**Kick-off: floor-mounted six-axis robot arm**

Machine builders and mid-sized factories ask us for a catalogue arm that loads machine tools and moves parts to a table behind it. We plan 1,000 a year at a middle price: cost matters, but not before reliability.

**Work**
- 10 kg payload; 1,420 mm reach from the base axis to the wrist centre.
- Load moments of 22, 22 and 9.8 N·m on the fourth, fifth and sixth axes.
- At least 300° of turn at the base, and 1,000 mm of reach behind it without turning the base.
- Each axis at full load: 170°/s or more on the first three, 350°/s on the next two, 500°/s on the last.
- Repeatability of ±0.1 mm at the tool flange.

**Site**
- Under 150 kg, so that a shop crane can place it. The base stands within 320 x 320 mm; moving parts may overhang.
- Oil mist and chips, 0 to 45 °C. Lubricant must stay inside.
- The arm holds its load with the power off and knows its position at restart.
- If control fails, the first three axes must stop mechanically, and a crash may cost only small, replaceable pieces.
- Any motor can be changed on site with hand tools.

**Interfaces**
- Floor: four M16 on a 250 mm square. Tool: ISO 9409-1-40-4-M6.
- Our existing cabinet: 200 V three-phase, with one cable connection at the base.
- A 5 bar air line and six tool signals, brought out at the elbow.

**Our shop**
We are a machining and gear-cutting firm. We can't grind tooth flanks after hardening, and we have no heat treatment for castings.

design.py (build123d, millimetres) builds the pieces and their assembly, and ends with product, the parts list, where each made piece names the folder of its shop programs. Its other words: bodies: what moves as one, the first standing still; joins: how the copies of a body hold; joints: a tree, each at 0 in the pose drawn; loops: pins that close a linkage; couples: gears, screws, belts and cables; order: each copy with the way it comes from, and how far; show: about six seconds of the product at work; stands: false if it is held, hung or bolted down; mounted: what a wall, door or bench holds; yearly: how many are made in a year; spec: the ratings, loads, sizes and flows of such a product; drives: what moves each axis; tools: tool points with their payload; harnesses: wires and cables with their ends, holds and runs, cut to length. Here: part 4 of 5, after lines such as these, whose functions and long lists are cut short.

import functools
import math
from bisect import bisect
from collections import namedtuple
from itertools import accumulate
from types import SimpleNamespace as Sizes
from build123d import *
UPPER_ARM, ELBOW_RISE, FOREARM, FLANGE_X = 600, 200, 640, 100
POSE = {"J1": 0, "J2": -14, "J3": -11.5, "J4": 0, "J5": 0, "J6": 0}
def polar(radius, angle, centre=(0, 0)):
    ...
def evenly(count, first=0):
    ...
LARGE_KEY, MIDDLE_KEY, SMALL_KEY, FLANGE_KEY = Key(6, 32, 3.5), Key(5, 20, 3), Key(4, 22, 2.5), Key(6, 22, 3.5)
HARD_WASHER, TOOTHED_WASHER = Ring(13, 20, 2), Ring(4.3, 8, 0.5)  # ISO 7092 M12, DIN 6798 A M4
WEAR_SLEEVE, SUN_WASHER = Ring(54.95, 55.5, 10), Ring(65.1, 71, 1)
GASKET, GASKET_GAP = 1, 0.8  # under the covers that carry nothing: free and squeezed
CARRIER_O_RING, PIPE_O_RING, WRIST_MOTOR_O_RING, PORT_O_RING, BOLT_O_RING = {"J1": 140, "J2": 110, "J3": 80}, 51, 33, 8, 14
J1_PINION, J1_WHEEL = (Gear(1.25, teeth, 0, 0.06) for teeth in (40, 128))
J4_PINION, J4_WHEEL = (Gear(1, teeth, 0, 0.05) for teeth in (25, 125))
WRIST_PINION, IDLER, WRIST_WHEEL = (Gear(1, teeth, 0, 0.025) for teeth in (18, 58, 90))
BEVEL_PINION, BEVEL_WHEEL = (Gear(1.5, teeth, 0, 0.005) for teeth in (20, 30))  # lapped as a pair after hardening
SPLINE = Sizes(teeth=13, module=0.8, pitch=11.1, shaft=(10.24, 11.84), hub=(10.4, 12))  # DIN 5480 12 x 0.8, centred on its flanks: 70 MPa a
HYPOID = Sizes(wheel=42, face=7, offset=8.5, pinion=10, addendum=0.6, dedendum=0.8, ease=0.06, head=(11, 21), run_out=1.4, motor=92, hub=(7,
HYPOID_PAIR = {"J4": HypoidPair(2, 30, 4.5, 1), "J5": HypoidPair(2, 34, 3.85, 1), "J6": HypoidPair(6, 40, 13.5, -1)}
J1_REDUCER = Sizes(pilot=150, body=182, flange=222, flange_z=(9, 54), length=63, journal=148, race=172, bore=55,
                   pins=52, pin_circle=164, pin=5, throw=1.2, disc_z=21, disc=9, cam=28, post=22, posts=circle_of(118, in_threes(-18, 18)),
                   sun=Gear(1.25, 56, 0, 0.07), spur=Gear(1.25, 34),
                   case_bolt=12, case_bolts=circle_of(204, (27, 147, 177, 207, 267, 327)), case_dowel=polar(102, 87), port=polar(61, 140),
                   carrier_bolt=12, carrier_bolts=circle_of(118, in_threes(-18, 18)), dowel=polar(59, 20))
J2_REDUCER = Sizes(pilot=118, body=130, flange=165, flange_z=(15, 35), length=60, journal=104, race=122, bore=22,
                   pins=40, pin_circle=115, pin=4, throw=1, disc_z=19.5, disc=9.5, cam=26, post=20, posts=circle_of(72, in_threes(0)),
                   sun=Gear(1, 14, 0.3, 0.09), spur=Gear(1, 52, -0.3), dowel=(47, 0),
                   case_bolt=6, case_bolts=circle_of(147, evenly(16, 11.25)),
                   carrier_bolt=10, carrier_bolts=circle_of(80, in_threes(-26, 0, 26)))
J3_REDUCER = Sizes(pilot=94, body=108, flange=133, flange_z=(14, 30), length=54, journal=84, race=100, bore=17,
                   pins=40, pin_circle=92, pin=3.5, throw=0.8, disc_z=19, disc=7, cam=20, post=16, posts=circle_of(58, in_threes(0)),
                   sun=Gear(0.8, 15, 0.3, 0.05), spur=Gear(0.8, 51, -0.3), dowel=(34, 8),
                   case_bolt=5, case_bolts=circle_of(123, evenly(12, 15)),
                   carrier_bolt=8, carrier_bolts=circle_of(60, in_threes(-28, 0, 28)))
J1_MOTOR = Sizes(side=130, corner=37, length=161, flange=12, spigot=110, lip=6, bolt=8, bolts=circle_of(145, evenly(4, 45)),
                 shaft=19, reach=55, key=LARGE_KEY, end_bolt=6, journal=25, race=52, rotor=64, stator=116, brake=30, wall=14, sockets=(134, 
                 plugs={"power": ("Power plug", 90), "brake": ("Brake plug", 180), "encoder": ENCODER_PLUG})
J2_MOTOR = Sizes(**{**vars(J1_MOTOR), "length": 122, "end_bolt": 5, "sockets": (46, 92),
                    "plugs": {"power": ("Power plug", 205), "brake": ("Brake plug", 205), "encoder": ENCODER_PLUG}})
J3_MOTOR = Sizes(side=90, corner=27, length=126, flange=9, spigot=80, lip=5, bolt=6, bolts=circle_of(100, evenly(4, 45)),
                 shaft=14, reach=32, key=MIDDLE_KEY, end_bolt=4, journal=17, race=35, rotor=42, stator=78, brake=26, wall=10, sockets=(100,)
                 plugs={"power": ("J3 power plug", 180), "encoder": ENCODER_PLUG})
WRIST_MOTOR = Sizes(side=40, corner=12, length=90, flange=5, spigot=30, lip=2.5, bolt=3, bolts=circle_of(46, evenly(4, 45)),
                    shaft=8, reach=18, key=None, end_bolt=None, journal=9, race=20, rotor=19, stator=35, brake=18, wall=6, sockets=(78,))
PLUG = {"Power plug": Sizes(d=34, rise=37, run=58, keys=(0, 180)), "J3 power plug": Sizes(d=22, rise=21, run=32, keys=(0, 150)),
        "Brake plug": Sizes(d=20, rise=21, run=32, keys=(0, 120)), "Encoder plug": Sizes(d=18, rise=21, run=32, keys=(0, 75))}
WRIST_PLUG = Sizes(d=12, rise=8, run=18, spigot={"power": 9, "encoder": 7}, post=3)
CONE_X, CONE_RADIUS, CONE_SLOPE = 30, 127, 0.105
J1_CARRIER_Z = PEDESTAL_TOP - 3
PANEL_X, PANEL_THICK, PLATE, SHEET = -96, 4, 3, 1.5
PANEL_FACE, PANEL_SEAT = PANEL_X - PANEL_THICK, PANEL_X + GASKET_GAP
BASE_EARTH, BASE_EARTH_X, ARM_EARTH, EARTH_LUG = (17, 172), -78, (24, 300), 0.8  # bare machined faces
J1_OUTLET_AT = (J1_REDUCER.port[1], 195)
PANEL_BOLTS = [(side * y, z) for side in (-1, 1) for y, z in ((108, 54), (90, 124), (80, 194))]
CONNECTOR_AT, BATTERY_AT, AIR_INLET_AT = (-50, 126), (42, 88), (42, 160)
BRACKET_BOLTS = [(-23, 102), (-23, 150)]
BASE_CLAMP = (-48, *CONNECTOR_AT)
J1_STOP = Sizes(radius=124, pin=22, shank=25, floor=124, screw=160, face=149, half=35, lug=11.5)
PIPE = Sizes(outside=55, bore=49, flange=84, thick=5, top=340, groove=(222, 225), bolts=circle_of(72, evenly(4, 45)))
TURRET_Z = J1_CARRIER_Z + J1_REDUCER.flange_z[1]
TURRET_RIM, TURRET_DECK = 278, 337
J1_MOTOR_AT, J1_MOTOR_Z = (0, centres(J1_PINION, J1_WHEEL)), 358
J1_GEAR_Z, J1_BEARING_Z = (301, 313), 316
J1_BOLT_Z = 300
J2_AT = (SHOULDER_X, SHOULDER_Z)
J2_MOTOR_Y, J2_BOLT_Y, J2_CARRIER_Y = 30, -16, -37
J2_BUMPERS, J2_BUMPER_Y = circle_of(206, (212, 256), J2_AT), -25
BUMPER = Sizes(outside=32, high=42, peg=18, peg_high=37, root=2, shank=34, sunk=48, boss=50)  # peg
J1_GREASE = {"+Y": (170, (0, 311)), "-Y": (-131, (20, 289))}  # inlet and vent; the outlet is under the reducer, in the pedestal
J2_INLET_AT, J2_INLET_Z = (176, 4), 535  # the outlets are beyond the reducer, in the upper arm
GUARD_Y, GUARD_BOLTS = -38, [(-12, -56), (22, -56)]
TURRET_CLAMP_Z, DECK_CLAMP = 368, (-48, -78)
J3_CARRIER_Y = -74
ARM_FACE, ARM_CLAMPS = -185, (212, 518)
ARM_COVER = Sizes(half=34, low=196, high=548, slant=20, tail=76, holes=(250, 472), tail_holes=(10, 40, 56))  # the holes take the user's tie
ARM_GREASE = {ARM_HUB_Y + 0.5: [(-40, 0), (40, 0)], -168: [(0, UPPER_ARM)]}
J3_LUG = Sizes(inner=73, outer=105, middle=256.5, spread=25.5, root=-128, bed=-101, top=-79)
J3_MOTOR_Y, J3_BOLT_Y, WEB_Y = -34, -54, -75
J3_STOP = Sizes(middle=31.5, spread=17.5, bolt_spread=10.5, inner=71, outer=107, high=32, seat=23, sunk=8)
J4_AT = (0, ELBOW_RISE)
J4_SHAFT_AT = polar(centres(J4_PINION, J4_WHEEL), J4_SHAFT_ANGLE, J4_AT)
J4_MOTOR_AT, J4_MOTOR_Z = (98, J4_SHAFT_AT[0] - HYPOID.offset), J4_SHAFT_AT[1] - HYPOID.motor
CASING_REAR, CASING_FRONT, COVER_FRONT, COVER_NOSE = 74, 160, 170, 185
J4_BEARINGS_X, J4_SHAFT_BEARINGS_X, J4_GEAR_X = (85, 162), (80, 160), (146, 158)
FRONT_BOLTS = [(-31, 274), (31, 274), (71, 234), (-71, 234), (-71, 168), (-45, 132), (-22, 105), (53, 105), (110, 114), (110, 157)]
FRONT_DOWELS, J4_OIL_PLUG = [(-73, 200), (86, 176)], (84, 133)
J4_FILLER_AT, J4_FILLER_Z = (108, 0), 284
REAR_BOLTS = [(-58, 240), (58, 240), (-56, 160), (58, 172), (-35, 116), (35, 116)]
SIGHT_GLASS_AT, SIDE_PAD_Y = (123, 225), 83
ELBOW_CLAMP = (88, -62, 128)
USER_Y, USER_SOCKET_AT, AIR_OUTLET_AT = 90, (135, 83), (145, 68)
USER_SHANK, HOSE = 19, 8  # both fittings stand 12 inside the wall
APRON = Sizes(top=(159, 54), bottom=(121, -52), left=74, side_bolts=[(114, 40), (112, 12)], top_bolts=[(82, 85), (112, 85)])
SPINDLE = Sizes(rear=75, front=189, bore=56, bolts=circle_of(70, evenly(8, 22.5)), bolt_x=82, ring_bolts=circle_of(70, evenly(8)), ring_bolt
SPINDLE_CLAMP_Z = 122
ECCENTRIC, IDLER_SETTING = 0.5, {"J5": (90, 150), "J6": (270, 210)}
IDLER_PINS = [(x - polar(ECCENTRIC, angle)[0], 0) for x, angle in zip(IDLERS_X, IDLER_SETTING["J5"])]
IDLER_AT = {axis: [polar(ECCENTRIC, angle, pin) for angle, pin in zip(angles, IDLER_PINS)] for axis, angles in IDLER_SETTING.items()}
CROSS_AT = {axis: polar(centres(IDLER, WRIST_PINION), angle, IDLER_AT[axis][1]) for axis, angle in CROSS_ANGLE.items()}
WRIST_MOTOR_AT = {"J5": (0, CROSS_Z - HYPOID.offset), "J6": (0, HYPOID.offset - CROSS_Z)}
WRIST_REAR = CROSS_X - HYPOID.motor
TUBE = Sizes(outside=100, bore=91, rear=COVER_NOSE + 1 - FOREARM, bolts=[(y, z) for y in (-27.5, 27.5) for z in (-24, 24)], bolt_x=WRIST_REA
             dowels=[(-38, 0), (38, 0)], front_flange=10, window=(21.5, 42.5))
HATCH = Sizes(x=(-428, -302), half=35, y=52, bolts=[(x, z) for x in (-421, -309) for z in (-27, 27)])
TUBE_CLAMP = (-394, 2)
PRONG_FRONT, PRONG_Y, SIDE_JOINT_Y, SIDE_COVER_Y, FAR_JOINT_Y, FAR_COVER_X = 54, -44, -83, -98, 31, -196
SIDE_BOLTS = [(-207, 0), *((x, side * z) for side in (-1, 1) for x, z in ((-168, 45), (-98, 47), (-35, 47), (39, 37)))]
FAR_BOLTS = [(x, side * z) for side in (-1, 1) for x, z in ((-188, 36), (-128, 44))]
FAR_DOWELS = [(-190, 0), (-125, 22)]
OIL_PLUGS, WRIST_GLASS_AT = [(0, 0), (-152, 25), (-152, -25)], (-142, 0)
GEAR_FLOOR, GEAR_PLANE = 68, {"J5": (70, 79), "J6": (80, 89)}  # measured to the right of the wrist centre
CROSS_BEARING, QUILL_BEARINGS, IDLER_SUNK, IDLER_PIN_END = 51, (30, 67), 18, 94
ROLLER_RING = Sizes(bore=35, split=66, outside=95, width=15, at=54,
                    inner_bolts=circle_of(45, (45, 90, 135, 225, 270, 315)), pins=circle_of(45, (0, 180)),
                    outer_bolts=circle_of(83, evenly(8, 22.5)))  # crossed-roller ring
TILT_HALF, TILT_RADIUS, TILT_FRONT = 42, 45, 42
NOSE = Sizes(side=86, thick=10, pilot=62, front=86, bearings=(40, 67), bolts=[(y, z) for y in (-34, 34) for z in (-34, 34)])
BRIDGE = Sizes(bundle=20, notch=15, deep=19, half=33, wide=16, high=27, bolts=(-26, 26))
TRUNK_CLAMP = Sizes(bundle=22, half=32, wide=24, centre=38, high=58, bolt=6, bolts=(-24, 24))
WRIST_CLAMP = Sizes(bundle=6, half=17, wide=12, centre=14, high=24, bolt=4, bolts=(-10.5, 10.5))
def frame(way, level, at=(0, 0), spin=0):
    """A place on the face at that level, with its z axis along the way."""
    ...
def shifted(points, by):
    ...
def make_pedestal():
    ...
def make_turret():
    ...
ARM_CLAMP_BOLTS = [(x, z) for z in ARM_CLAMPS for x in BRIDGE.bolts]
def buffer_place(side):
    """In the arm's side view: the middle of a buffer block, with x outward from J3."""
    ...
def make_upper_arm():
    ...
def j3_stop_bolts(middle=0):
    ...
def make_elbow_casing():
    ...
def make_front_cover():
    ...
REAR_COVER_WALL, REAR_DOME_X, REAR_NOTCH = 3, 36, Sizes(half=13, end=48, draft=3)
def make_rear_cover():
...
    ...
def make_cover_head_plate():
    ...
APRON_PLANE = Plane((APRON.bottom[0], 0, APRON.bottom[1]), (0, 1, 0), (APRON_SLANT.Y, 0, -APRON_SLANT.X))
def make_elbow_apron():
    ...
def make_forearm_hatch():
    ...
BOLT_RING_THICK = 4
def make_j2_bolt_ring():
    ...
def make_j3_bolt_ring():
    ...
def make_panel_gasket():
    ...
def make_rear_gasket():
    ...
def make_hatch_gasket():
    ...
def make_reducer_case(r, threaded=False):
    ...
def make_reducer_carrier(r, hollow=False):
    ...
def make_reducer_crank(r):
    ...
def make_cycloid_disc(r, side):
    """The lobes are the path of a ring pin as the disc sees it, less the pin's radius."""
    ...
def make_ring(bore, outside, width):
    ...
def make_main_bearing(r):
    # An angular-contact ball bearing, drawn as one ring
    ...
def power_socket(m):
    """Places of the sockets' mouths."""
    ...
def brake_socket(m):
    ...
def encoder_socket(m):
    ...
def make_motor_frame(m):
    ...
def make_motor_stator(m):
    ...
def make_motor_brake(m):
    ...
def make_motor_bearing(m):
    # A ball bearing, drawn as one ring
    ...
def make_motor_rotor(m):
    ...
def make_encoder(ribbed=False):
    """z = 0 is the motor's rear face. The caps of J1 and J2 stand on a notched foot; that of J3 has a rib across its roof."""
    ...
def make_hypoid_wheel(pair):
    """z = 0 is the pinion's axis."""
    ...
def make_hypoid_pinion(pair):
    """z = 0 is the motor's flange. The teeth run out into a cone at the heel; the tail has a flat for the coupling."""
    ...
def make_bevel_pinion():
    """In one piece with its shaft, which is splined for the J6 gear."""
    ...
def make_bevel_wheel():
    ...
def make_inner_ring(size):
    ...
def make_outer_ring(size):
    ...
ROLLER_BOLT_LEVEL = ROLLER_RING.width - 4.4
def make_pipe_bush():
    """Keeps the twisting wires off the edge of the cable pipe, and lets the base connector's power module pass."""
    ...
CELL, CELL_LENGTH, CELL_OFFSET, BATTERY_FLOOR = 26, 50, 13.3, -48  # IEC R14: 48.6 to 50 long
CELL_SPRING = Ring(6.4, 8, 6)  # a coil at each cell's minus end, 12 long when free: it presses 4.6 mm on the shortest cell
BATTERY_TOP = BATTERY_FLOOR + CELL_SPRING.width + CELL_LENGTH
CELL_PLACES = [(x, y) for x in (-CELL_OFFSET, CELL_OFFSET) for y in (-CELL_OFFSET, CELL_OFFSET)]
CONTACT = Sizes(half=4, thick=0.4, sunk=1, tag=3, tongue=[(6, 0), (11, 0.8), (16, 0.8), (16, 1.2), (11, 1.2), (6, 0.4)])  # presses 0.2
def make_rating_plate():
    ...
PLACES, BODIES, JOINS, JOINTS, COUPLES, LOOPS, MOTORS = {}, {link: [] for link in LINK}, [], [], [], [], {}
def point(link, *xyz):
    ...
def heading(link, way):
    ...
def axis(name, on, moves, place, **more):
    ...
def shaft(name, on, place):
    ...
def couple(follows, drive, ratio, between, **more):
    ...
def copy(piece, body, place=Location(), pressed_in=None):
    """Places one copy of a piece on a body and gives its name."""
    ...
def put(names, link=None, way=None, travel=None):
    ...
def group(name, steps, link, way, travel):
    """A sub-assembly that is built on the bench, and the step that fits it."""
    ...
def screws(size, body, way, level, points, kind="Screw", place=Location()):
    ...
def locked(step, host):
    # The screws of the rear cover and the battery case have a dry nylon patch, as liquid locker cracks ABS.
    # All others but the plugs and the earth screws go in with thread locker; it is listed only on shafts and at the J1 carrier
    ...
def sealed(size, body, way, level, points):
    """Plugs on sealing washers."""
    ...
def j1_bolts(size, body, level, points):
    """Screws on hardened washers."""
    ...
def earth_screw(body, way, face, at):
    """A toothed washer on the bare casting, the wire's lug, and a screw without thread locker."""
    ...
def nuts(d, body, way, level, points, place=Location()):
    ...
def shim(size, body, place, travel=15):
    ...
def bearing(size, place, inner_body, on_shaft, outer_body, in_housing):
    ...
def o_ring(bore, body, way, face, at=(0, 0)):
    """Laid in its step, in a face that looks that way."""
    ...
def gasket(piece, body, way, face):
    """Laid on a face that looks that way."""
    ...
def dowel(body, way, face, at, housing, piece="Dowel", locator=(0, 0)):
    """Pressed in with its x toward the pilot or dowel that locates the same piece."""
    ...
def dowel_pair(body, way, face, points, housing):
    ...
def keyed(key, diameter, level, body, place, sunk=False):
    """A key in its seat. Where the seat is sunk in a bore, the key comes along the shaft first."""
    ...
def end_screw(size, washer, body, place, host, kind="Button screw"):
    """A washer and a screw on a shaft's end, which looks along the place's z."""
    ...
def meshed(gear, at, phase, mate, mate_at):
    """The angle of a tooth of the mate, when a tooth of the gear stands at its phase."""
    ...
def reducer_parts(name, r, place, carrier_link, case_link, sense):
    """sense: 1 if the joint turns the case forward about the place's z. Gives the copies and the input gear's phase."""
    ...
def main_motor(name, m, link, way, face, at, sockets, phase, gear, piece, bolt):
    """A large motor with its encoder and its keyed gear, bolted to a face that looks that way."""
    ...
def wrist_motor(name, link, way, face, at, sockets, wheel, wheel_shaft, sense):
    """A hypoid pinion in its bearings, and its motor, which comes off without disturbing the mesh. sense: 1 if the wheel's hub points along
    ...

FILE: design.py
def motor_plugs(name, **turns):
    """The sealed angled plugs of a motor. turns: the ways that a wrist motor's cables leave."""
    motor, steps = MOTORS[name], []
    motor.plugs = {}
    for role, (piece, turn) in ({role: (f"Wrist {role} plug", turn) for role, turn in turns.items()} or motor.sizes.plugs).items():
        place = motor.place * {"power": power_socket, "brake": brake_socket, "encoder": encoder_socket}[role](motor.sizes) * Rot(0, 0, turn)
        plug = PLUG.get(piece, WRIST_PLUG)
        host = motor.encoder if role == "encoder" else motor.frame
        motor.plugs[role] = Sizes(piece=piece, copy=copy(piece, motor.link, place, host), on=host, gland=place * frame("+X", plug.run, (0, plug.rise)))
        steps.append(put(motor.plugs[role].copy, motor.link, Plane(place).z_dir, 35 if motor.link == "forearm" else 10))
    return steps


def wrist_clamp(link, place):
    return [put(copy("Wrist wire clamp", link, place), link, Plane(place).z_dir, 10),
            screws("M4x30", link, "+Z", WRIST_CLAMP.high, [(x, 0) for x in WRIST_CLAMP.bolts], place=place)]


def trunk_clamp(link, place, piece="Trunk clamp"):
    bolts = [(x, 0) for x in TRUNK_CLAMP.bolts]
    return [put(copy(piece, link, place), link, Plane(place).z_dir, 10), screws("M6x70", link, "-Z", -PLATE, bolts, "Button screw", place),
            nuts(6, link, "+Z", TRUNK_CLAMP.high, bolts, place)]


def bridge(link, place):
    return [put(copy("Cable bridge", link, place), link, Plane(place).z_dir, 25), screws("M5x35", link, "+Z", BRIDGE.high, [(x, 0) for x in BRIDGE.bolts], place=place)]


# ================================================================ assembly, from the floor outward
def fit_j1():
    axis("J1", "base", "turret", frame("+Z", J1_CARRIER_Z + 30))
    side = math.degrees(math.atan(CONE_SLOPE))
    steps = [put(copy("Pedestal", "base")), put(copy("Rating plate", "base", Pos(-10, CONE_RADIUS - CONE_SLOPE * 38, 38) * Rot(side - 90, 0, 0)), "base", "+Y", 10),
             put(copy("Stop pin", "base", Pos(J1_STOP.radius, 0)), "base", "+Z", 95), screws("M6x20", "base", "+X", J1_STOP.face, [(0, J1_STOP.screw)], "Button screw"),
             *sealed("M8x10", "base", "-X", PANEL_SEAT, [J1_OUTLET_AT]),
             o_ring(CARRIER_O_RING["J1"], "base", "+Z", J1_CARRIER_Z), o_ring(PORT_O_RING, "base", "+Z", J1_CARRIER_Z, J1_REDUCER.port),
             *(o_ring(BOLT_O_RING, "base", "+Z", J1_CARRIER_Z, at) for at in J1_REDUCER.carrier_bolts),
             dowel("base", "+Z", J1_CARRIER_Z, J1_REDUCER.dowel, "Pedestal-1", "J1 dowel")]
    JOINS.append(["Rating plate-1", "Pedestal-1", "glue"])
    parts, phase = reducer_parts("J1", J1_REDUCER, frame("+Z", J1_CARRIER_Z), "base", "turret", 1)
    centre = shaft("J1 centre gear", "base", frame("+Z", J1_LOWER_BEARING_Z + 5))
    wheel = copy("Centre gear", centre, Rot(0, 0, phase))
    parts += [copy("J1 centre bearing inner ring", centre, frame("+Z", J1_LOWER_BEARING_Z)),
              copy("J1 centre bearing outer ring", "base", frame("+Z", J1_LOWER_BEARING_Z)),
              copy("J1 centre bearing washer", centre, frame("+Z", J1_SUN_Z[0] - 1))]
    pipe = [put(copy("Cable pipe", "base")), put(copy(f"O-ring {PIPE_O_RING}", "base", Pos(0, 0, sum(PIPE.groove) / 2)), "base", "+Z", 125),
            put(copy("Pipe bush", "base", Pos(0, 0, J1_CARRIER_Z - PIPE.thick)), "base", "-Z", 15)]
    JOINS.append(["Pipe bush-1", "Cable pipe-1", "glue"])
    steps += group("J1 reducer", [put(parts), *group("pipe", pipe, "base", "-Z", 140),
                                  screws("M4x10", "base", "-Z", J1_CARRIER_Z - PIPE.thick, PIPE.bolts)], "base", "+Z", 30)
    first_stage = J1_REDUCER.spur.teeth / J1_REDUCER.sun.teeth
    couple(centre, "J1 crank 1", -first_stage, [wheel, "J1 crank-1"])
    # At 60 kN a screw the carrier holds 3190 N m by friction, and at 25 kN the case 2300; the peak is 1225. A diamond pin clocks each in its pilot.
    washers, bolts = j1_bolts("M12x90", "base", J1_CARRIER_Z + J1_REDUCER.length, J1_REDUCER.carrier_bolts)
    rim = copy("Centre wheel", centre, Rot(0, 0, phase), wheel)
    upper = bearing("6813", frame("+Z", J1_BEARING_Z), centre, wheel, "turret", "Turret-1")
    bench = [put(wheel), put(rim, "base", "+Z", 30), put(upper, "base", "+Z", 30)]
    steps += [washers, locked(bolts, "Pedestal-1"), *group("centre gear", bench, "base", "+Z", 90),
              shim("76x0.5", "turret", frame("+Z", J1_BEARING_Z + 10), 25)]
    steps += group("turret", [put(copy("Turret", "turret")), o_ring(J1_REDUCER.body, "turret", "-Z", TURRET_Z),
                              dowel("turret", "-Z", TURRET_Z, J1_REDUCER.case_dowel, "Turret-1", "J1 dowel")], "turret", "+Z", 90)
    steps += [*j1_bolts("M12x55", "turret", J1_BOLT_Z, J1_REDUCER.case_bolts),
              put(copy("Lip seal 55", "turret", frame("-Z", TURRET_DECK), "Turret-1"), "turret", "+Z", 15)]
    steps += main_motor("J1", J1_MOTOR, "turret", "+Z", J1_MOTOR_Z, J1_MOTOR_AT, 180, -meshed(J1_WHEEL, (0, 0), phase, J1_PINION, J1_MOTOR_AT),
                        "J1 pinion", J1_MOTOR_PINION, "M6x20")
    couple("J1 rotor", "J1", -(1 + J1_REDUCER.pins * first_stage) * J1_WHEEL.teeth / J1_PINION.teeth, ["J1 pinion-1", rim], planet=True)
    return steps


def bumper(at):
    place = frame("-Y", J2_BUMPER_Y, at)
    peg = copy("Bumper peg", "turret", place, "Turret-1")
    return [put(peg, "turret", "-Y", 65), put(copy("J2 bumper", "turret", place), "turret", "-Y", 35),
            *end_screw("M6x12", 25, "turret", place * Pos(0, 0, BUMPER.peg_high), peg)]


def buffer_pad(side):
    """Bonded to the bed and the post of the J3 lug."""
    name = copy("Buffer pad", "upper arm", frame("-Y", J3_LUG.bed) * buffer_place(side))
    JOINS.append([name, "Upper arm-1", "glue"])
    return put(name, "upper arm", "+Y", 30)


def carrier_bolts(name, r, size, link, level, at):
    return [put(copy(f"{name} bolt ring", link, frame("+Y", level, at)), link, "+Y", 55), screws(size, link, "+Y", level + BOLT_RING_THICK, shifted(r.carrier_bolts, at))]


def fit_upper_arm():
    axis("J2", "turret", "upper arm", frame("+Y", J2_CARRIER_Y - 30, J2_AT))
    axis("J3", "upper arm", "elbow", frame("-Y", J3_CARRIER_Y - 27, (0, UPPER_ARM)))
    bench, phases = [put(copy("Upper arm", "upper arm"))], {}
    for name, r, link, level, at, arm_at, size in (("J2", J2_REDUCER, "turret", J2_CARRIER_Y, J2_AT, (0, 0), "M6x35"),
                                                   ("J3", J3_REDUCER, "elbow", J3_CARRIER_Y, (0, 0), (0, UPPER_ARM), "M5x25")):
        parts, phases[name] = reducer_parts(name, r, frame("-Y", level, at), link, "upper arm", -1)
        bench += [o_ring(r.body, "upper arm", "+Y", level - r.flange_z[1], arm_at), put(parts, "upper arm", "+Y", 70),
                  screws(size, "upper arm", "+Y", level - r.flange_z[0], shifted(r.case_bolts, arm_at))]
    bench += [step for level, points in ARM_GREASE.items() for step in sealed("M8x10", "upper arm", "-Y", level, points)]
    bench += [buffer_pad(side) for side in (-1, 1)]
    steps = [*(step for at in J2_BUMPERS for step in bumper(at)), o_ring(CARRIER_O_RING["J2"], "turret", "-Y", J2_CARRIER_Y, J2_AT),
             dowel("turret", "-Y", J2_CARRIER_Y, *shifted([J2_REDUCER.dowel], J2_AT), "Turret-1", "Diamond pin", J2_AT),
             *group("upper arm", bench, "turret", "-Y", 60), *carrier_bolts("J2", J2_REDUCER, "M10x40", "turret", J2_BOLT_Y, J2_AT),
             *sealed("M8x10", "turret", "+Z", J2_INLET_Z, [J2_INLET_AT]),
             *main_motor("J2", J2_MOTOR, "turret", "+Y", J2_MOTOR_Y, J2_AT, -90, phases["J2"], "J2 input gear", J2_INPUT, "M5x100"),
             *(step for way, (level, at) in J1_GREASE.items() for step in sealed("M8x10", "turret", way, level, [at]))]
    steps += [*group("elbow", build_j4_gearbox(), "elbow", "+Y", 40), *carrier_bolts("J3", J3_REDUCER, "M8x35", "elbow", J3_BOLT_Y, (0, 0)),
              *main_motor("J3", J3_MOTOR, "elbow", "+Y", J3_MOTOR_Y, (0, 0), 180, phases["J3"], "J3 input gear", J3_INPUT, "M4x80")]
    for name, r in (("J2", J2_REDUCER), ("J3", J3_REDUCER)):
        couple(f"{name} rotor", f"{name} crank 1", -r.spur.teeth / r.sun.teeth, [f"{name} input gear-1", f"{name} crank-1"])
    return steps


def build_j4_gearbox():
    axis("J4", "elbow", "forearm", frame("+X", J4_BEARINGS_X[1] + 6, J4_AT))
    casing, cover, spindle = copy("Elbow casing", "elbow"), copy("Front cover", "elbow"), copy("J4 spindle", "forearm", frame("+X", -FOREARM))
    place = frame("+X", 0, J4_SHAFT_AT, meshed(J4_WHEEL, J4_AT, POSE["J4"], J4_PINION, J4_SHAFT_AT))
    lay = shaft("J4 pinion shaft", "elbow", place * Pos(0, 0, J4_SHAFT_BEARINGS_X[1] + 4))
    pinion, wheel = copy("J4 pinion shaft", lay, place), copy(f"Hypoid wheel {HYPOID_PAIR['J4'].teeth}", lay, place * Pos(0, 0, J4_MOTOR_AT[0]))
    couple(lay, "J4", -J4_WHEEL.teeth / J4_PINION.teeth, [pinion, spindle])
    rear, front = (place * Pos(0, 0, x) for x in J4_SHAFT_BEARINGS_X)
    bench = [put(pinion), keyed(SMALL_KEY, 12, J4_MOTOR_AT[0] + HYPOID_KEY, lay, place), put(wheel, lay, "-X", 40),
             put(copy("Short sleeve", lay, rear * Pos(0, 0, 8)), lay, "-X", 25), put(bearing("6001", rear, lay, pinion, "elbow", casing), lay, "-X", 12)]

    def spindle_bearing(x, housing):
        return [copy("Bearing 71817 inner ring", "forearm", frame("+X", x - FOREARM), spindle), copy("Bearing 71817 outer ring", "elbow", frame("+X", x, J4_AT), housing)]

    snap_ring = copy("Snap ring", "forearm", frame("+X", J4_GROOVE[0] - FOREARM))
    bush = copy("Spindle bush", "forearm", frame("+X", SPINDLE.rear - FOREARM))
    JOINS.append([bush, spindle, "glue"])
    return [put(casing), put(spindle_bearing(J4_BEARINGS_X[0], casing), "elbow", "-X", 30), *group("J4 pinion shaft", bench, "elbow", "+X", 90),
            put(spindle, "elbow", "+X", 100), put(bearing("6001", front, lay, pinion, "elbow", cover), lay, "+X", 35),
            *dowel_pair("elbow", "+X", CASING_FRONT, FRONT_DOWELS, casing), shim("22x0.5", "elbow", front * Pos(0, 0, 8), 25), put(cover, "elbow", "+X", 35),
            screws("M5x16", "elbow", "+X", COVER_FRONT - 4, FRONT_BOLTS), *sealed("M8x10", "elbow", "+X", COVER_FRONT - 1, [J4_OIL_PLUG]),
            put(spindle_bearing(J4_BEARINGS_X[1], cover), "elbow", "+X", 35), put(snap_ring, "elbow", "+X", 20),
            shim("85x0.5", "forearm", frame("-X", J4_BEARINGS_X[0] - FOREARM)), put(copy("Preload ring", "forearm", frame("+X", -FOREARM)), "elbow", "-X", 15),
            screws("M4x10", "forearm", "-X", SPINDLE.ring_bolt_x - FOREARM, SPINDLE.ring_bolts),
            put(copy("Lip seal 85", "elbow", frame("-X", COVER_NOSE, J4_AT), cover), "elbow", "+X", 15),
            put(copy("Lip seal 90", "elbow", frame("+X", CASING_REAR + 1, J4_AT), casing), "elbow", "-X", 15), put(bush, "elbow", "-X", 35),
            *wrist_motor("J4", "elbow", "+Z", J4_MOTOR_Z, J4_MOTOR_AT, -90, wheel, lay, 1),
            put(copy("Sight glass", "elbow", frame("+Y", SIDE_PAD_Y, SIGHT_GLASS_AT)), "elbow", "+Y", 15),
            put([copy("User socket", "elbow", frame("+Y", USER_Y, USER_SOCKET_AT)), copy("Air outlet", "elbow", frame("+Y", USER_Y, AIR_OUTLET_AT))], "elbow", "+Y", 25),
            *sealed("M8x10", "elbow", "-X", -60, [(-47, 0)]), *sealed("M8x10", "elbow", "+Z", J4_FILLER_Z, [J4_FILLER_AT]),
            put(copy("J3 stop", "elbow", frame("-Y", WEB_Y + J3_STOP.sunk, spin=J3_STOP.middle)), "elbow", "-Y", 10),
            screws("M8x35", "elbow", "-Y", WEB_Y + J3_STOP.sunk - J3_STOP.seat, j3_stop_bolts(J3_STOP.middle)),
            o_ring(CARRIER_O_RING["J3"], "elbow", "-Y", J3_CARRIER_Y), dowel("elbow", "-Y", J3_CARRIER_Y, J3_REDUCER.dowel, casing, "Diamond pin")]


def build_tilting_head(housing):
    """The J5 bearing, the tilting housing, the quill with the bevel pinion, and the nose."""
    # J5 and J6 form a differential: while one runs alone, the controller holds the other axes still.
    axis("J5", "forearm", "wrist", frame("-Y", -ROLLER_RING.at - 7), after={name: 0 for name in POSE if name != "J5"})
    axis("J6", "wrist", "flange", frame("+X", NOSE.bearings[1] + 5), after={name: 0 for name in POSE if name != "J6"})
    aside, ahead = frame("-Y", 0), frame("+X", 0)
    bevel = shaft("J6 bevel shaft", "wrist", aside * Pos(0, 0, QUILL_BEARINGS[0] + 4))
    spur = shaft("J6 gear", "forearm", aside * Pos(0, 0, GEAR_PLANE["J6"][0]))
    quill, pinion = copy("J5 gear", "wrist", aside), copy("Bevel pinion", bevel, aside)
    inner, outer = (bearing(size, aside * Pos(0, 0, z), bevel, pinion, "wrist", quill) for size, z in zip(("3001", "6001"), QUILL_BEARINGS))
    pinion_bench = [put(pinion), shim("12x1", bevel, aside * Pos(0, 0, QUILL_BEARINGS[0] - 1), 60), put(inner, "wrist", "-Y", 60),
                    put(copy("Quill sleeve", bevel, aside * Pos(0, 0, QUILL_BEARINGS[0] + 12)), "wrist", "-Y", 50)]
    quill_bench = [put(quill), *group("bevel pinion", pinion_bench, "wrist", "+Y", 60), put(outer, "wrist", "-Y", 25)]
    nose, flange, wheel = copy("Wrist nose", "wrist", ahead), copy("Tool flange", "flange", ahead), copy("Bevel wheel", "flange", ahead)
    # The bevel pinion rides in the tilting head, and its spline takes the J6 gear along: that gear, and the motor behind it, turn by J5 - 1.5 x J6.
    couple(bevel, "J6", -BEVEL_WHEEL.teeth / BEVEL_PINION.teeth, [pinion, wheel])
    LOOPS.append({"between": [spur, bevel], "at": point("forearm", SPLINE.pitch / 2, -GEAR_PLANE["J6"][0], 0), "axis": heading("forearm", "-Y")})
    nose_bench = [put(nose), put(bearing("6907", ahead * Pos(0, 0, NOSE.bearings[1]), "flange", flange, "wrist", nose), "wrist", "+X", 25),
                  put(copy("Lip seal 50", "wrist", frame("-X", NOSE.front), nose), "wrist", "+X", 10), put(flange, "wrist", "+X", 80),
                  shim("20x2", "flange", frame("-X", NOSE.bearings[0] + 14), 45),
                  put(bearing("6004", ahead * Pos(0, 0, NOSE.bearings[0]), "flange", flange, "wrist", nose), "wrist", "-X", 45),
                  shim("20x2", "flange", frame("-X", NOSE.bearings[0]), 30), keyed(FLANGE_KEY, WHEEL_BORE, WHEEL_KEY, "flange", ahead),
                  put(wheel, "wrist", "-X", 30), *end_screw("M6x12", 25, "flange", frame("-X", WHEEL_END), flange)]
    ring, head = aside * Pos(0, 0, ROLLER_RING.at), copy("Tilting housing", "wrist")
    head_bench = [put(head), put(copy("Wear sleeve", "wrist", aside * Pos(0, 0, TILT_HALF), head), "wrist", "-Y", 15)]
    return [put(copy("Lip seal 55", "forearm", frame("-Y", PRONG_Y), housing), "forearm", "+Y", 10),
            put([copy("Roller ring inner", "wrist", ring), copy("Roller ring outer", "forearm", ring)], "forearm", "-Y", 35),
            screws("M4x20", "forearm", "+Z", ROLLER_BOLT_LEVEL, ROLLER_RING.outer_bolts, place=ring),
            *group("quill", quill_bench, "wrist", "-Y", 75), *group("tilting housing", head_bench, "wrist", "+Y", 100),
            put([copy("Spring pin", "wrist", frame("+Y", -J5_BOLT_LEVEL, at), head) for at in ROLLER_RING.pins], "wrist", "-Y", 45),
            screws("M4x30", "wrist", "-Y", -J5_BOLT_LEVEL, ROLLER_RING.inner_bolts), put(copy("J6 gear", spur, aside), "wrist", "-Y", 15),
            *end_screw("M5x10", 15, bevel, frame("-Y", -BEVEL_ENDS[1]), pinion), o_ring(NOSE.pilot, "wrist", "+X", TILT_FRONT),
            *group("nose", nose_bench, "wrist", "+X", 60), screws("M5x20", "wrist", "+X", NOSE_NECK, NOSE.bolts)]


def next_gear(before, joint, piece, gear, at, level):
    """The next gear of a wrist train, on a shaft of its own."""
    phase = meshed(before.gear, before.at, before.phase, gear, at)
    place = frame("-Y", -level, at, phase)
    shaft(joint, "forearm", place * Pos(0, 0, 4 if gear is IDLER else CROSS_BEARING + 4))
    name = copy(piece, joint, place)
    couple(joint, before.joint, -before.gear.teeth / gear.teeth, [name, before.copy])
    return Sizes(gear=gear, at=at, phase=phase, joint=joint, place=place, copy=name)


def fit_idlers(name, wheel_joint, foot):
    """Both idlers of one train, each on a needle cage and an eccentric bush, between thrust washers. Gives the steps and the second idler."""
    last, steps = Sizes(gear=WRIST_WHEEL, at=(0, 0), phase=0, joint=wheel_joint, copy=f"{name} gear-1"), []
    for k, (at, setting) in enumerate(zip(IDLER_AT[name], IDLER_SETTING[name]), 1):
        last = next_gear(last, f"{name} idler {k}", "Idler", IDLER, at, GEAR_PLANE[name][0])
        bush = copy("Idler bush", "forearm", frame("-Y", -foot, at, setting))
        JOINS.append([bush, f"Idler pin-{k}", "glue"])
        washers = [copy("Thrust washer", "forearm", frame("-Y", -level, at)) for level in range(foot, GEAR_PLANE[name][0])]
        steps += [put(piece, "forearm", "-Y", 30) for piece in (bush, *washers, copy("Needle cage", last.joint, last.place * Pos(0, 0, 0.5)), last.copy)]
    return steps, last


def fit_cross_shaft(name, idler):
    """Gives the steps for the shaft, those for its motor, and its pinion."""
    pinion = next_gear(idler, f"{name} cross shaft", f"{name} cross shaft", WRIST_PINION, CROSS_AT[name], 0)
    body, place = pinion.joint, pinion.place
    wheel = copy(f"Hypoid wheel {HYPOID_PAIR[name].teeth}", body, place * frame("-Z", 0))
    bench = [put(pinion.copy), put(bearing("3001", place * Pos(0, 0, CROSS_BEARING), body, pinion.copy, "forearm", None), body, "+Y", 110),
             put(copy("Long sleeve", body, place * Pos(0, 0, -HYPOID.hub[0])), body, "+Y", 100), keyed(SMALL_KEY, 12, -HYPOID_KEY, body, place),
             put(wheel, body, "+Y", 40), shim("12x1", body, place * frame("-Z", -HYPOID.hub[1])),
             put(bearing("6001", place * Pos(0, 0, -FAR_JOINT_Y - 8), body, pinion.copy, "forearm", None), body, "+Y", 12)]
    return group(body, bench, "forearm", "+Y", 140), wrist_motor(name, "forearm", "+X", WRIST_REAR, WRIST_MOTOR_AT[name], 0, wheel, body, -1), pinion


def build_wrist_gearbox():
    housing = copy("Wrist housing", "forearm")
    steps = [put(housing), *build_tilting_head(housing), put([copy("Idler pin", "forearm", frame("-Y", 0, at), housing) for at in IDLER_PINS], "forearm", "-Y", 40)]
    (j5_idlers, j5_idler), (j6_idlers, j6_idler) = fit_idlers("J5", "J5", GEAR_FLOOR), fit_idlers("J6", "J6 gear", GEAR_PLANE["J5"][1])
    (j5_shaft, j5_motor, _), (j6_shaft, j6_motor, pinion) = fit_cross_shaft("J5", j5_idler), fit_cross_shaft("J6", j6_idler)
    # The J6 pinion slides through the teeth of the J5 idler on its way in.
    passing = meshed(IDLER, j5_idler.at, j5_idler.phase, WRIST_PINION, pinion.at)
    j6_shaft[-1]["turn"] = {"at": point("forearm", pinion.place.position), "axis": heading("forearm", "-Y"), "angle": round(passing - pinion.phase, 2)}
    return [*steps, *j5_idlers, *j5_shaft, *j6_shaft, *j6_idlers,
            put([copy("Thrust washer", "forearm", frame("-Y", -GEAR_PLANE["J6"][1], at)) for at in IDLER_AT["J6"]], "forearm", "-Y", 10),
            *(shim("22x0.5", "forearm", frame("+Y", FAR_JOINT_Y + 8, at)) for at in CROSS_AT.values()),
            *dowel_pair("forearm", "+Y", FAR_JOINT_Y, FAR_DOWELS, housing), put(copy("Far cover", "forearm"), "forearm", "+Y", 25),
            screws("M4x16", "forearm", "+Y", FAR_JOINT_Y + 8, FAR_BOLTS), put(copy("Sight glass", "forearm", frame("+Y", 45, WRIST_GLASS_AT)), "forearm", "+Y", 15),
            *j5_motor, *j6_motor, put(copy("Side cover", "forearm"), "forearm", "-Y", 15), screws("M4x20", "forearm", "-Y", SIDE_COVER_Y + 4, SIDE_BOLTS),
            *sealed("M5x6", "forearm", "-Y", SIDE_COVER_Y, OIL_PLUGS), *dowel_pair("forearm", "-X", WRIST_REAR, TUBE.dowels, housing)]


def fit_forearm():
    bench = [*build_wrist_gearbox(), put(copy("Forearm tube", "forearm"), "forearm", "-X", 120),
             {**screws("M6x70", "forearm", "-X", TUBE.bolt_x, TUBE.bolts), "travel": 225}]
    return [*group("forearm", bench, "forearm", "+X", 20), screws("M6x120", "forearm", "-X", SPINDLE.bolt_x - FOREARM, SPINDLE.bolts)]


def fit_guard():
    bench = [put(copy("Turret guard", "turret", frame("-Y", GUARD_Y))),
             *trunk_clamp("turret", frame("+Y", GUARD_Y, (0, TURRET_CLAMP_Z)))]
    return [*group("guard", bench, "turret", "+Z", 20), screws("M6x12", "turret", "+Z", TURRET_DECK + PLATE, GUARD_BOLTS)]


BATTERY_PLACE = frame("-X", PANEL_FACE, BATTERY_AT)
TERMINALS_PLACE = BATTERY_PLACE * Pos(0, CELL_OFFSET, BATTERY_FLOOR - CONTACT.sunk)

def fit_panel():
    """Wired while it is off the pedestal. The four cells lie head to tail; one link in the case and two in the cap put them in series."""
    outside, battery = PANEL_FACE, BATTERY_PLACE
    floor_ends = [battery * frame("+Z", BATTERY_FLOOR, at) for at in CELL_PLACES if at[0] == at[1]]
    cap_ends = [battery * frame("-Z", BATTERY_TOP, at, 90) for at in CELL_PLACES if at[0] != at[1]]
    contacts = [copy("Cell link", "base", TERMINALS_PLACE * Pos(0, -2 * CELL_OFFSET)),
                *(copy("Cell terminal", "base", TERMINALS_PLACE * Rot(0, 0, turn)) for turn in evenly(2)), *(copy("Cell spring", "base", end) for end in floor_ends)]
    bench = [put(copy("Connector panel", "base", frame("+X", outside))), put(copy("Clamp bracket", "base", frame("+X", PANEL_X)), "base", "+X", 10),
             screws("M5x14", "base", "-X", outside, BRACKET_BOLTS), nuts(5, "base", "+X", PANEL_X + PLATE, BRACKET_BOLTS),
             *trunk_clamp("base", frame("-Y", BRACKET_Y, BASE_CLAMP[::2], 90), "Panel clamp"),
             put([copy("Base connector", "base", frame("-X", outside, CONNECTOR_AT)), copy("Battery case", "base", battery), *contacts,
                  copy("Air inlet", "base", frame("-X", outside, AIR_INLET_AT))], "base", "-X", 60),
             put(copy("Air inlet nut", "base", frame("+X", PANEL_X, AIR_INLET_AT)), "base", "+X", 20),
             screws("M4x10", "base", "-X", outside - 5, PANEL_CUTS[0].points)]
    lid = battery * Pos(0, 0, BATTERY_TOP)
    cap = [copy("Battery cap", "base", lid), *(copy("Cap spring", "base", end) for end in cap_ends),
           *(copy("Cap link", "base", lid * Rot(0, 0, turn) * Pos(0, CELL_OFFSET, CONTACT.sunk) * Rot(180, 0, 0)) for turn in evenly(2, 90))]
    return [*earth_screw("base", "-X", BASE_EARTH_X, BASE_EARTH), *group("panel", bench, "base", "-X", 110), screws("M5x14", "base", "-X", outside, PANEL_BOLTS),
            put([copy("Cell", "base", end * Pos(0, 0, CELL_SPRING.width)) for end in floor_ends + cap_ends], "base", "-X", 60),
            put(cap, "base", "-X", 15), screws("M4x16", "base", "+Z", 9, [(0, 0)], place=lid)]


def fit_plugs():
    return [*motor_plugs("J1"), *motor_plugs("J2"), *motor_plugs("J3"),
            *motor_plugs("J4", power=90, encoder=50), *motor_plugs("J5", power=230, encoder=235), *motor_plugs("J6", power=310, encoder=305)]


def fit_clamps_and_covers():
    """These close over the harness."""
    return [*wrist_clamp("forearm", frame("+Y", TUBE_CLAMP[1], (TUBE_CLAMP[0], 0), 90)),
            *bridge("turret", frame("+Z", TURRET_DECK, DECK_CLAMP)),
            *bridge("elbow", frame("-Y", ELBOW_CLAMP[1], ELBOW_CLAMP[::2], 90)),
            *wrist_clamp("elbow", frame("-X", CASING_REAR, (0, SPINDLE_CLAMP_Z))), *earth_screw("upper arm", "-Y", ARM_FACE, ARM_EARTH),
            put([copy("Cable bridge", "upper arm", frame("-Y", ARM_FACE, (0, z))) for z in ARM_CLAMPS], "upper arm", "-Y", 25),
            put(copy("Arm cable cover", "upper arm", frame("-Y", ARM_FACE - BRIDGE.high)), "upper arm", "-Y", 30),
            screws("M5x35", "upper arm", "-Y", ARM_FACE - BRIDGE.high - SHEET, ARM_CLAMP_BOLTS[:2]),
            put(copy("Cover head plate", "upper arm", frame("-Y", ARM_FACE - BRIDGE.high - SHEET)), "upper arm", "-Y", 15),
            screws("M5x40", "upper arm", "-Y", ARM_FACE - BRIDGE.high - 2 * SHEET, ARM_CLAMP_BOLTS[2:]),
            put(copy("Elbow apron", "elbow", APRON_PLANE.location), "elbow", "+X", 110),
            screws("M4x8", "elbow", "-Y", WEB_Y - SHEET, APRON.side_bolts), screws("M4x8", "elbow", "-Z", J4_MOTOR_Z - SHEET, APRON.top_bolts),
            gasket("Rear gasket", "elbow", "-X", CASING_REAR), put(copy("Rear grommet", "elbow"), "elbow", "-X", 20),
            put(copy("Rear cover", "elbow", Pos(-GASKET_GAP, 0)), "elbow", "-X", 40), screws("M4x12", "elbow", "-X", CASING_REAR - GASKET_GAP - REAR_COVER_WALL, REAR_BOLTS),
            gasket("Hatch gasket", "forearm", "+Y", HATCH.y), put(copy("Forearm hatch", "forearm", frame("-Y", HATCH.y + GASKET_GAP + SHEET)), "forearm", "+Y", 10),
            screws("M4x10", "forearm", "+Y", HATCH.y + GASKET_GAP + SHEET, HATCH.bolts)]


ORDER = [*fit_j1(), *fit_upper_arm(), *fit_forearm(), gasket("Panel gasket", "base", "-X", PANEL_SEAT), *fit_plugs(),
         *fit_guard(), *fit_panel(), *fit_clamps_and_covers()]


# The breaker, fuses, amplifier, brake relays and stop circuit are in the cabinet; all its lines end at the base connector.
# The harness is made and tested on a bench. The connector's modules pass down the J1 pipe and clip into their frame before the panel is closed.
#   earth: from the leading contact to the pedestal, to the upper arm, and through the motors' bare flanges to turret, elbow and forearm
#   200 V three-phase, from one amplifier channel an axis, on the 16 A module: U, V and W to each motor (8, 7.5, 3.5 and 3 x 1.2 A; peaks 14.7, 15.8, 9.8 and 3.6)
#   90 V DC, from the brake relays, 1.2 A in all, on the 10 A module: one pair to each brake; a stop drops these and the motor contactors
#   5 V DC, from the servo card, 0.2 A an axis, on the signal module: with a screened serial pair to each encoder; each screen has a pin at both ends
#   6 V DC, from the four cells in the pedestal, through their case's 0.5 A fuse: looped from encoder to encoder, to keep the turn counts
#   24 V DC, from the I/O board, 1 A: with six tool signals to the socket on the elbow, beside the air outlet
# All are loose fine-stranded cores but the serial pairs, 1.5 across, which bear 1200 degrees a metre. On the axis, J1 asks 610 and J4 1130.
MOTOR_WIRE = {"J1": ("AWG14", 8, 0.3), "J2": ("AWG14", 7.5, 0.3), "J3": ("AWG16", 3.5, 0.3),
              "J4": ("AWG20", 1.2, 0.1), "J5": ("AWG20", 1.2, 0.1), "J6": ("AWG20", 1.2, 0.1)}  # size, motor amps, brake amps
MODULE_PINS, EARTH_PIN = {"power": range(1, 21), "brake": range(21, 33), "24 V": range(36, 38), "signal": range(38, 74)}, 74
PLUG_FAMILY = {"Power plug": "M23 4", "J3 power plug": "M17 6", "Brake plug": "M12 2", "Encoder plug": "M12 7",
               "Wrist power plug": "push-pull 6", "Wrist encoder plug": "M8 7"}
PHASES = {"U": "red", "V": "white", "W": "black"}
ENCODER_SUPPLY, SERIAL_PAIR = {"5V": "red", "0V": "black"}, {"D+": "blue", "D-": "white", "screen": "screen"}
TOOL_CORES = {"24V": "brown", "0V": "blue", "RI1": "white", "RI2": "green", "RI3": "yellow", "RO1": "grey", "RO2": "pink", "RO3": "red"}


def spot(link, xyz, way, word="along", **more):
    return {"at": point(link, *xyz), word: heading(link, way), **more}


def led(link, *points):
    return [point(link, *xyz) for xyz in points]


def sleeved(*via, cover="black sleeve"):
    return {"via": list(via), "cover": cover}


def harness_ends():
    tags, washer = Plane(TERMINALS_PLACE * Pos(0, 0, -4)), TOOTHED_WASHER.width
    ends = {"ctl": spot("base", (PANEL_FACE + 8, *CONNECTOR_AT), "+X", "out", on="Connector panel-1", drawn="Base connector-1", by=f"heavy-duty {EARTH_PIN}",
                        amps=16, fitted_in_place=True),
            "cells": spot("base", tags.origin, "+X", "out", on="Cell terminal-1", by="solder", row=heading("base", tags.x_dir), pitch=2 * CONTACT.tag + CONTACT.thick),
            "earth": spot("base", (-86, -22, BASE_EARTH[1]), "+Y", by="splice"),
            "base earth": spot("base", (BASE_EARTH_X - washer, *BASE_EARTH), (-0.2, -1, 0), "out", on="Earth screw M4x10-1", by="ring M4", row=heading("base", "-X")),
            "arm earth": spot("upper arm", (ARM_EARTH[0], ARM_FACE - washer, ARM_EARTH[1]), "-Z", "out", on="Earth screw M4x10-2", by="ring M4",
                              row=heading("upper arm", "-Y")),
            "air in": spot("base", (PANEL_FACE + 16, *AIR_INLET_AT), "+X", "out", on="Air inlet-1", by="fitting"),
            "air out": spot("elbow", (AIR_OUTLET_AT[0], USER_Y - USER_SHANK, AIR_OUTLET_AT[1]), "-Y", "out", on="Air outlet-1", by="fitting"),
            "tool": spot("elbow", (USER_SOCKET_AT[0], USER_Y - USER_SHANK, USER_SOCKET_AT[1]), "-Y", "out", on="User socket-1", by="M12 8")}
    for name, motor in MOTORS.items():
        for role, plug in motor.plugs.items():
            ends[f"{name} {role}"] = spot(motor.link, plug.gland.position, Plane(plug.gland).z_dir, "out", on=plug.on, drawn=plug.copy, by=PLUG_FAMILY[plug.piece],
                                          keyed=f"marker sleeve {name}")
    return ends


def harness_lines():
    pins = {module: iter(numbers) for module, numbers in MODULE_PINS.items()}
    wires, cables, source = [], [{"kind": f"white PU hose {HOSE}x5", "d": HOSE, "from": "air in", "to": "air out"}], ("cells.1", "cells.2")

    def line(net, module, end, wire, amps):
        wires.append([net, f"ctl.{next(pins[module])}", end, wire, amps])

    for name, (size, amps, brake_amps) in MOTOR_WIRE.items():
        kind = "PTFE flex 600 V" if MOTORS[name].link == "forearm" else "flex 600 V"
        for k, (phase, colour) in enumerate(PHASES.items(), 1):
            line(f"{name} {phase}", "power", f"{name} power.{k}", f"{size} {kind} {colour}", amps)
        wires.append(["PE", "earth.1", f"{name} power.4", f"{size} {kind} green-yellow", 0])
        for pole, pin in zip("+-", ("brake.1", "brake.2") if "brake" in MOTORS[name].plugs else ("power.5", "power.6")):
            line(f"{name} brake{pole}", "brake", f"{name} {pin}", f"AWG22 {kind} yellow", brake_amps)
        for k, (net, colour) in enumerate(ENCODER_SUPPLY.items(), 1):
            line(f"{name} {net}", "signal", f"{name} encoder.{k}", f"AWG24 {kind} {colour}", 0.2)
        cables.append({"kind": "2x0.08 screened twisted FEP robot cable", "d": 1.5, "from": "ctl", "to": f"{name} encoder",
                       "cores": [[f"{name} {net}", str(next(pins["signal"])), str(k), colour, 0.02] for k, (net, colour) in enumerate(SERIAL_PAIR.items(), 3)]})
        backup = (f"{name} encoder.6", f"{name} encoder.7")
        wires += [[f"6V{pole}", start, end, f"AWG26 {kind} {colour}", 0.01] for pole, colour, start, end in zip("+-", ("orange", "grey"), source, backup)]
        source = backup
    wires += [["PE", "earth.1", end, f"{size} flex 600 V green-yellow", 0] for end, size in ((f"ctl.{EARTH_PIN}", "AWG14"), ("base earth.1", "AWG14"), ("arm earth.1", "AWG16"))]
    for k, (net, colour) in enumerate(TOOL_CORES.items(), 1):
        line(f"tool {net}", "24 V" if k < 3 else "signal", f"tool.{k}", f"AWG24 flex 600 V {colour}", 1 if k < 3 else 0.2)
    return {"wires": wires, "cables": cables}


BUNDLE_Y = ARM_FACE - BRIDGE.bundle / 2
TAIL_WAY = Vector(0, *polar(1, ARM_COVER.slant - 90))
TAIL_TIE = Vector(0, ARM_FACE - BRIDGE.high, ARM_COVER.low) + TAIL_WAY * TIE_SLOT + Vector(0, *polar(BRIDGE.bundle / 2 + 3, ARM_COVER.slant))
HOLDS = {
    "base": spot("base", BASE_CLAMP, "+X", by="Panel clamp-1"),
    "turret": spot("turret", (0, 0, TURRET_CLAMP_Z), "+Z", by="Trunk clamp-1"),
    "J1 fork": spot("turret", (-76, 40, 440), (-1, 0.8, -0.3)),
    "J2 fork": spot("turret", (72, 56, 398), (0.5, 1, -0.7)),
    "deck": spot("turret", (*DECK_CLAMP, TURRET_DECK + BRIDGE.bundle / 2), "-Y", by="Cable bridge-1"),
    "J2 loop start": spot("turret", (-48, -107, 348), "-Y"),
    "J2 loop end": spot("upper arm", TAIL_TIE + Vector(0, 6, -33.5), (0, -0.1, -1)),
    "tail": spot("upper arm", TAIL_TIE, TAIL_WAY.rotate(Axis.X, 5), tie="Arm cable cover-1"),  # leads away from the end edge
    "arm low": spot("upper arm", (0, BUNDLE_Y, ARM_CLAMPS[0]), "+Z", by="Cable bridge-3"),
    "arm high": spot("upper arm", (0, BUNDLE_Y, ARM_CLAMPS[1]), "+Z", by="Cable bridge-4"),
    "J3 loop start": spot("upper arm", (0, BUNDLE_Y, 551), "+Z"),
    "elbow": spot("elbow", Vector(ELBOW_CLAMP) - Vector(0, BRIDGE.bundle / 2, 0), "+X", by="Cable bridge-2"),
    "elbow fork": spot("elbow", (140, -40, 72), "+Y"),
    "J4 tie": spot("elbow", (J4_MOTOR_AT[0] + 4, J4_MOTOR_AT[1] - WRIST_MOTOR.side / 2 - 4.6, J4_MOTOR_Z - 32), "-Z", tie=MOTORS["J4"].frame),
    "J3 fork": spot("elbow", (28, 20, 64), (-1, 0.5, 0)),
    "grommet": spot("elbow", (CASING_REAR - WRIST_CLAMP.centre, 0, SPINDLE_CLAMP_Z - 15), "+Z"),
    "spindle": spot("elbow", (CASING_REAR - WRIST_CLAMP.centre, 0, SPINDLE_CLAMP_Z), "+Z", by="Wrist wire clamp-2"),
    "tube": spot("forearm", (TUBE_CLAMP[0], TUBE_CLAMP[1] + WRIST_CLAMP.centre, 0), "+X", by="Wrist wire clamp-1"),
}
RUNS = [
    ["ctl", 44, "base"],
    ["base", 100, *led("base", (-80, -56, 148)), "earth", 30, "base earth"],
    ["arm low", 85, "arm earth"],
    ["cells", 150, *led("base", (-32, 20, 76), (-66, -10, 80), (-78, -44, 102)), "base"],
    ["base", 470, *led("base", (-5, -60, 104), (18, -38, 68), (2, -4, 88), (-4, -4, 150), (-6, -6, 200), (0, -5, 280)), "turret"],  # twists in the J1 pipe
    ["air in", 520, *led("base", (30, 40, 135), (0, 15, 205), (0, 13, 280)), "turret"],
    sleeved("turret", 145, *led("turret", (-8, 12, 425), (-45, 26, 448)), "J1 fork"),
    sleeved("J1 fork", 105, *led("turret", (-108, 84, 410)), "J1 power"),
    sleeved("J1 fork", 85, *led("turret", (-98, 52, 405)), "J1 brake"),
    sleeved("J1 fork", 150, *led("turret", (-92, 62, 462), (-72, 42, 515)), "J1 encoder"),
    sleeved("turret", 145, *led("turret", (14, 10, 425), (50, 34, 425)), "J2 fork"),
    sleeved("J2 fork", 110, *led("turret", (76, 92, 365), (77, 108, 342)), "J2 power"),
    sleeved("J2 fork", 140, *led("turret", (80, 110, 372), (92, 146, 356)), "J2 brake"),
    sleeved("J2 fork", 148, *led("turret", (82, 100, 385), (86, 156, 385)), "J2 encoder"),
    sleeved("turret", 250, *led("turret", (-12, 0, 418), (-48, 2, 430), (-74, 0, 398), (-60, -30, 355)), "deck"),
    sleeved("deck", 29, "J2 loop start", cover="white sleeve"),
    sleeved("J2 loop start", 530, *led("turret", (-42, -162, 337), (-10, -210, 314), (55, -232, 322), (105, -226, 372), (124, -205, 428), (120, -184, 498)),
            "J2 loop end", cover="white conduit 25"),
    sleeved("J2 loop end", 34, "tail", 76, "arm low", cover="white sleeve"),
    sleeved("arm low", 307, "arm high", 33, "J3 loop start", cover="ties"),
    sleeved("J3 loop start", 540, *led("upper arm", (-40, -215, 614), (-42, -205, 662), (-10, -170, 700), (26, -115, 712)), "elbow", cover="white sleeve"),
    sleeved("elbow", 112, *led("elbow", (130, -70, 116), (141, -64, 86)), "elbow fork", cover="white sleeve"),
    sleeved("elbow fork", 78, "tool"),
    ["elbow fork", 114, "air out"],
    sleeved("elbow fork", 105, *led("elbow", (136, -4, 56), (116, 16, 47)), "J4 tie", 30, "J4 power"),
    sleeved("J4 tie", 62, *led("elbow", (116, 18, -8)), "J4 encoder"),
    sleeved("elbow fork", 170, *led("elbow", (138, -10, 54), (114, 6, 42), (72, 8, 44)), "J3 fork"),
    sleeved("J3 fork", 135, *led("elbow", (-50, 56, 66)), "J3 power"),
    sleeved("J3 fork", 150, *led("elbow", (-50, 90, 68)), "J3 encoder"),
    sleeved("elbow fork", 180, *led("elbow", (138, -16, 54), (114, -4, 42), (76, -2, 44), (59, 0, 70)), "grommet"),
    ["grommet", 15, "spindle"],
    ["spindle", 262, *led("elbow", (52, 0, 176), (72, 0, 198), (150, 0, 198)), "tube"],  # twists in the J4 spindle
    *(["tube", length, f"{name} {role}"] for name in ("J5", "J6") for role, length in (("power", 60), ("encoder", 38))),
]
HARNESSES = [{"name": "Arm", "after": MOTORS["J6"].plugs["encoder"].copy, "ends": harness_ends(), "holds": HOLDS, "runs": RUNS, **harness_lines()}]


def placed(name, piece):
    return [piece.moved(place) for place in PLACES[name]]


if __name__ == "__main__":
    assembly = Compound(children=[
        *placed("Pedestal", make_pedestal()),  # Pedestal
        *placed("Stop pin", make_stop_pin()),  # Stop pin
        *placed("Centre gear", make_centre_gear()),  # Centre gear
        *placed("Cable pipe", make_cable_pipe()),  # Cable pipe
        *placed("Centre wheel", make_centre_wheel()),  # Centre wheel
        *placed("Turret", make_turret()),  # Turret
        *placed("J1 pinion", make_j1_pinion()),  # J1 pinion
        *placed("Upper arm", make_upper_arm()),  # Upper arm
        *placed("Bumper peg", make_bumper_peg()),  # Bumper peg
        *placed("J2 bolt ring", make_j2_bolt_ring()),  # J2 bolt ring
        *placed("J2 input gear", make_j2_input_gear()),  # J2 input gear
        *placed("Elbow casing", make_elbow_casing()),  # Elbow casing
        *placed("Front cover", make_front_cover()),  # Front cover
        *placed("J4 spindle", make_j4_spindle()),  # J4 spindle
        *placed("Preload ring", make_preload_ring()),  # Preload ring
        *placed("J4 pinion shaft", make_j4_pinion_shaft()),  # J4 pinion shaft
        *placed("Short sleeve", make_short_sleeve()),  # Short sleeve
        *placed("Pinion spacer", make_pinion_spacer()),  # Pinion spacer
        *placed("Pinion sleeve", make_pinion_sleeve()),  # Pinion sleeve
        *placed("Pinion retainer", make_pinion_retainer()),  # Pinion retainer
        *placed("J3 stop", make_j3_stop()),  # J3 stop
        *placed("J3 bolt ring", make_j3_bolt_ring()),  # J3 bolt ring
        *placed("J3 input gear", make_j3_input_gear()),  # J3 input gear
        *placed("Wrist housing", make_wrist_housing()),  # Wrist housing
        *placed("J5 gear", make_j5_gear()),  # J5 gear
        *placed("Quill sleeve", make_quill_sleeve()),  # Quill sleeve
        *placed("Wrist nose", make_wrist_nose()),  # Wrist nose
        *placed("Tool flange", make_tool_flange()),  # Tool flange
        *placed("Tilting housing", make_tilting_housing()),  # Tilting housing
        *placed("J6 gear", make_j6_gear()),  # J6 gear
        *placed("Idler pin", make_idler_pin()),  # Idler pin
        *placed("Idler", make_idler()),  # Idler
        *placed("Idler bush", make_idler_bush()),  # Idler bush
        *placed("J5 cross shaft", make_j5_cross_shaft()),  # J5 cross shaft
        *placed("Long sleeve", make_long_sleeve()),  # Long sleeve
        *placed("J6 cross shaft", make_j6_cross_shaft()),  # J6 cross shaft
        *placed("Far cover", make_far_cover()),  # Far cover
        *placed("Side cover", make_side_cover()),  # Side cover
        *placed("Forearm tube", make_forearm_tube()),  # Forearm tube
        *placed("Panel gasket", make_panel_gasket()),  # Panel gasket
        *placed("Turret guard", make_turret_guard()),  # Turret guard
        *placed("Connector panel", make_connector_panel()),  # Connector panel
        *placed("Clamp bracket", make_clamp_bracket()),  # Clamp bracket
        *placed("Cable bridge", make_cable_bridge()),  # Cable bridge
        *placed("Arm cable cover", make_arm_cable_cover()),  # Arm cable cover
        *placed("Cover head plate", make_cover_head_plate()),  # Cover head plate
        *placed("Elbow apron", make_elbow_apron()),  # Elbow apron
        *placed("Rear gasket", make_rear_gasket()),  # Rear gasket
        *placed("Rear cover", make_rear_cover()),  # Rear cover
        *placed("Hatch gasket", make_hatch_gasket()),  # Hatch gasket
        *placed("Forearm hatch", make_forearm_hatch()),  # Forearm hatch
        *placed("J1 reducer case", make_reducer_case(J1_REDUCER, True)),  # J1 reducer case
        *placed("J1 reducer carrier", make_reducer_carrier(J1_REDUCER, True)),  # J1 reducer carrier
        *placed("J1 main bearing", make_main_bearing(J1_REDUCER)),  # J1 main bearing
        *placed("J1 crank", make_reducer_crank(J1_REDUCER)),  # J1 crank
        *placed("J1 cycloid disc A", make_cycloid_disc(J1_REDUCER, 1)),  # J1 cycloid disc A
        *placed("J1 cycloid disc B", make_cycloid_disc(J1_REDUCER, -1)),  # J1 cycloid disc B
        *placed("J1 centre bearing inner ring", make_inner_ring("6813")),  # J1 centre bearing inner ring
        *placed("J1 centre bearing outer ring", make_outer_ring("6813")),  # J1 centre bearing outer ring
        *placed("J1 centre bearing washer", make_ring(*SUN_WASHER)),  # J1 centre bearing washer
        *placed("J1 motor frame", make_motor_frame(J1_MOTOR)),  # J1 motor frame
        *placed("J1 motor stator", make_motor_stator(J1_MOTOR)),  # J1 motor stator
        *placed("J1 motor rotor", make_motor_rotor(J1_MOTOR)),  # J1 motor rotor
        *placed("J1 motor brake", make_motor_brake(J1_MOTOR)),  # J1 motor brake
        *placed("J1 motor bearing", make_motor_bearing(J1_MOTOR)),  # J1 motor bearing
        *placed("J2 reducer case", make_reducer_case(J2_REDUCER)),  # J2 reducer case
        *placed("J2 reducer carrier", make_reducer_carrier(J2_REDUCER)),  # J2 reducer carrier
        *placed("J2 main bearing", make_main_bearing(J2_REDUCER)),  # J2 main bearing
        *placed("J2 crank", make_reducer_crank(J2_REDUCER)),  # J2 crank
        *placed("J2 cycloid disc A", make_cycloid_disc(J2_REDUCER, 1)),  # J2 cycloid disc A
        *placed("J2 cycloid disc B", make_cycloid_disc(J2_REDUCER, -1)),  # J2 cycloid disc B
        *placed("J3 reducer case", make_reducer_case(J3_REDUCER)),  # J3 reducer case
        *placed("J3 reducer carrier", make_reducer_carrier(J3_REDUCER)),  # J3 reducer carrier
        *placed("J3 main bearing", make_main_bearing(J3_REDUCER)),  # J3 main bearing
        *placed("J3 crank", make_reducer_crank(J3_REDUCER)),  # J3 crank
        *placed("J3 cycloid disc A", make_cycloid_disc(J3_REDUCER, 1)),  # J3 cycloid disc A
        *placed("J3 cycloid disc B", make_cycloid_disc(J3_REDUCER, -1)),  # J3 cycloid disc B
        *placed("J2 motor frame", make_motor_frame(J2_MOTOR)),  # J2 motor frame
        *placed("J2 motor stator", make_motor_stator(J2_MOTOR)),  # J2 motor stator
        *placed("J2 motor rotor", make_motor_rotor(J2_MOTOR)),  # J2 motor rotor
        *placed("J2 motor brake", make_motor_brake(J2_MOTOR)),  # J2 motor brake
        *placed("J2 motor bearing", make_motor_bearing(J2_MOTOR)),  # J2 motor bearing
        *placed("Hypoid wheel 30", make_hypoid_wheel(HYPOID_PAIR["J4"])),  # Hypoid wheel 30
        *placed("Hypoid wheel 34", make_hypoid_wheel(HYPOID_PAIR["J5"])),  # Hypoid wheel 34
        *placed("Wrist motor frame", make_motor_frame(WRIST_MOTOR)),  # Wrist motor frame
        *placed("Wrist motor stator", make_motor_stator(WRIST_MOTOR)),  # Wrist motor stator
        *placed("Wrist motor rotor", make_motor_rotor(WRIST_MOTOR)),  # Wrist motor rotor
        *placed("Wrist motor brake", make_motor_brake(WRIST_MOTOR)),  # Wrist motor brake
        *placed("Wrist motor bearing", make_motor_bearing(WRIST_MOTOR)),  # Wrist motor bearing
        *placed("Hypoid pinion 30", make_hypoid_pinion(HYPOID_PAIR["J4"])),  # Hypoid pinion 30
        *placed("Hypoid pinion 34", make_hypoid_pinion(HYPOID_PAIR["J5"])),  # Hypoid pinion 34
        *placed("J3 motor frame", make_motor_frame(J3_MOTOR)),  # J3 motor frame
        *placed("J3 motor stator", make_motor_stator(J3_MOTOR)),  # J3 motor stator
        *placed("J3 motor rotor", make_motor_rotor(J3_MOTOR)),  # J3 motor rotor
        *placed("J3 motor brake", make_motor_brake(J3_MOTOR)),  # J3 motor brake
        *placed("J3 motor bearing", make_motor_bearing(J3_MOTOR)),  # J3 motor bearing
        *placed("Bevel pinion", make_bevel_pinion()),  # Bevel pinion
        *placed("Bevel wheel", make_bevel_wheel()),  # Bevel wheel
        *placed("Hypoid wheel 40", make_hypoid_wheel(HYPOID_PAIR["J6"])),  # Hypoid wheel 40
        *placed("Hypoid pinion 40", make_hypoid_pinion(HYPOID_PAIR["J6"])),  # Hypoid pinion 40
        *placed("Rating plate", make_rating_plate()),  # Rating plate
        *placed("Pipe bush", make_pipe_bush()),  # Pipe bush
        *placed("Encoder", make_encoder()),  # Encoder
        *placed("J3 encoder", make_encoder(ribbed=True)),  # J3 encoder
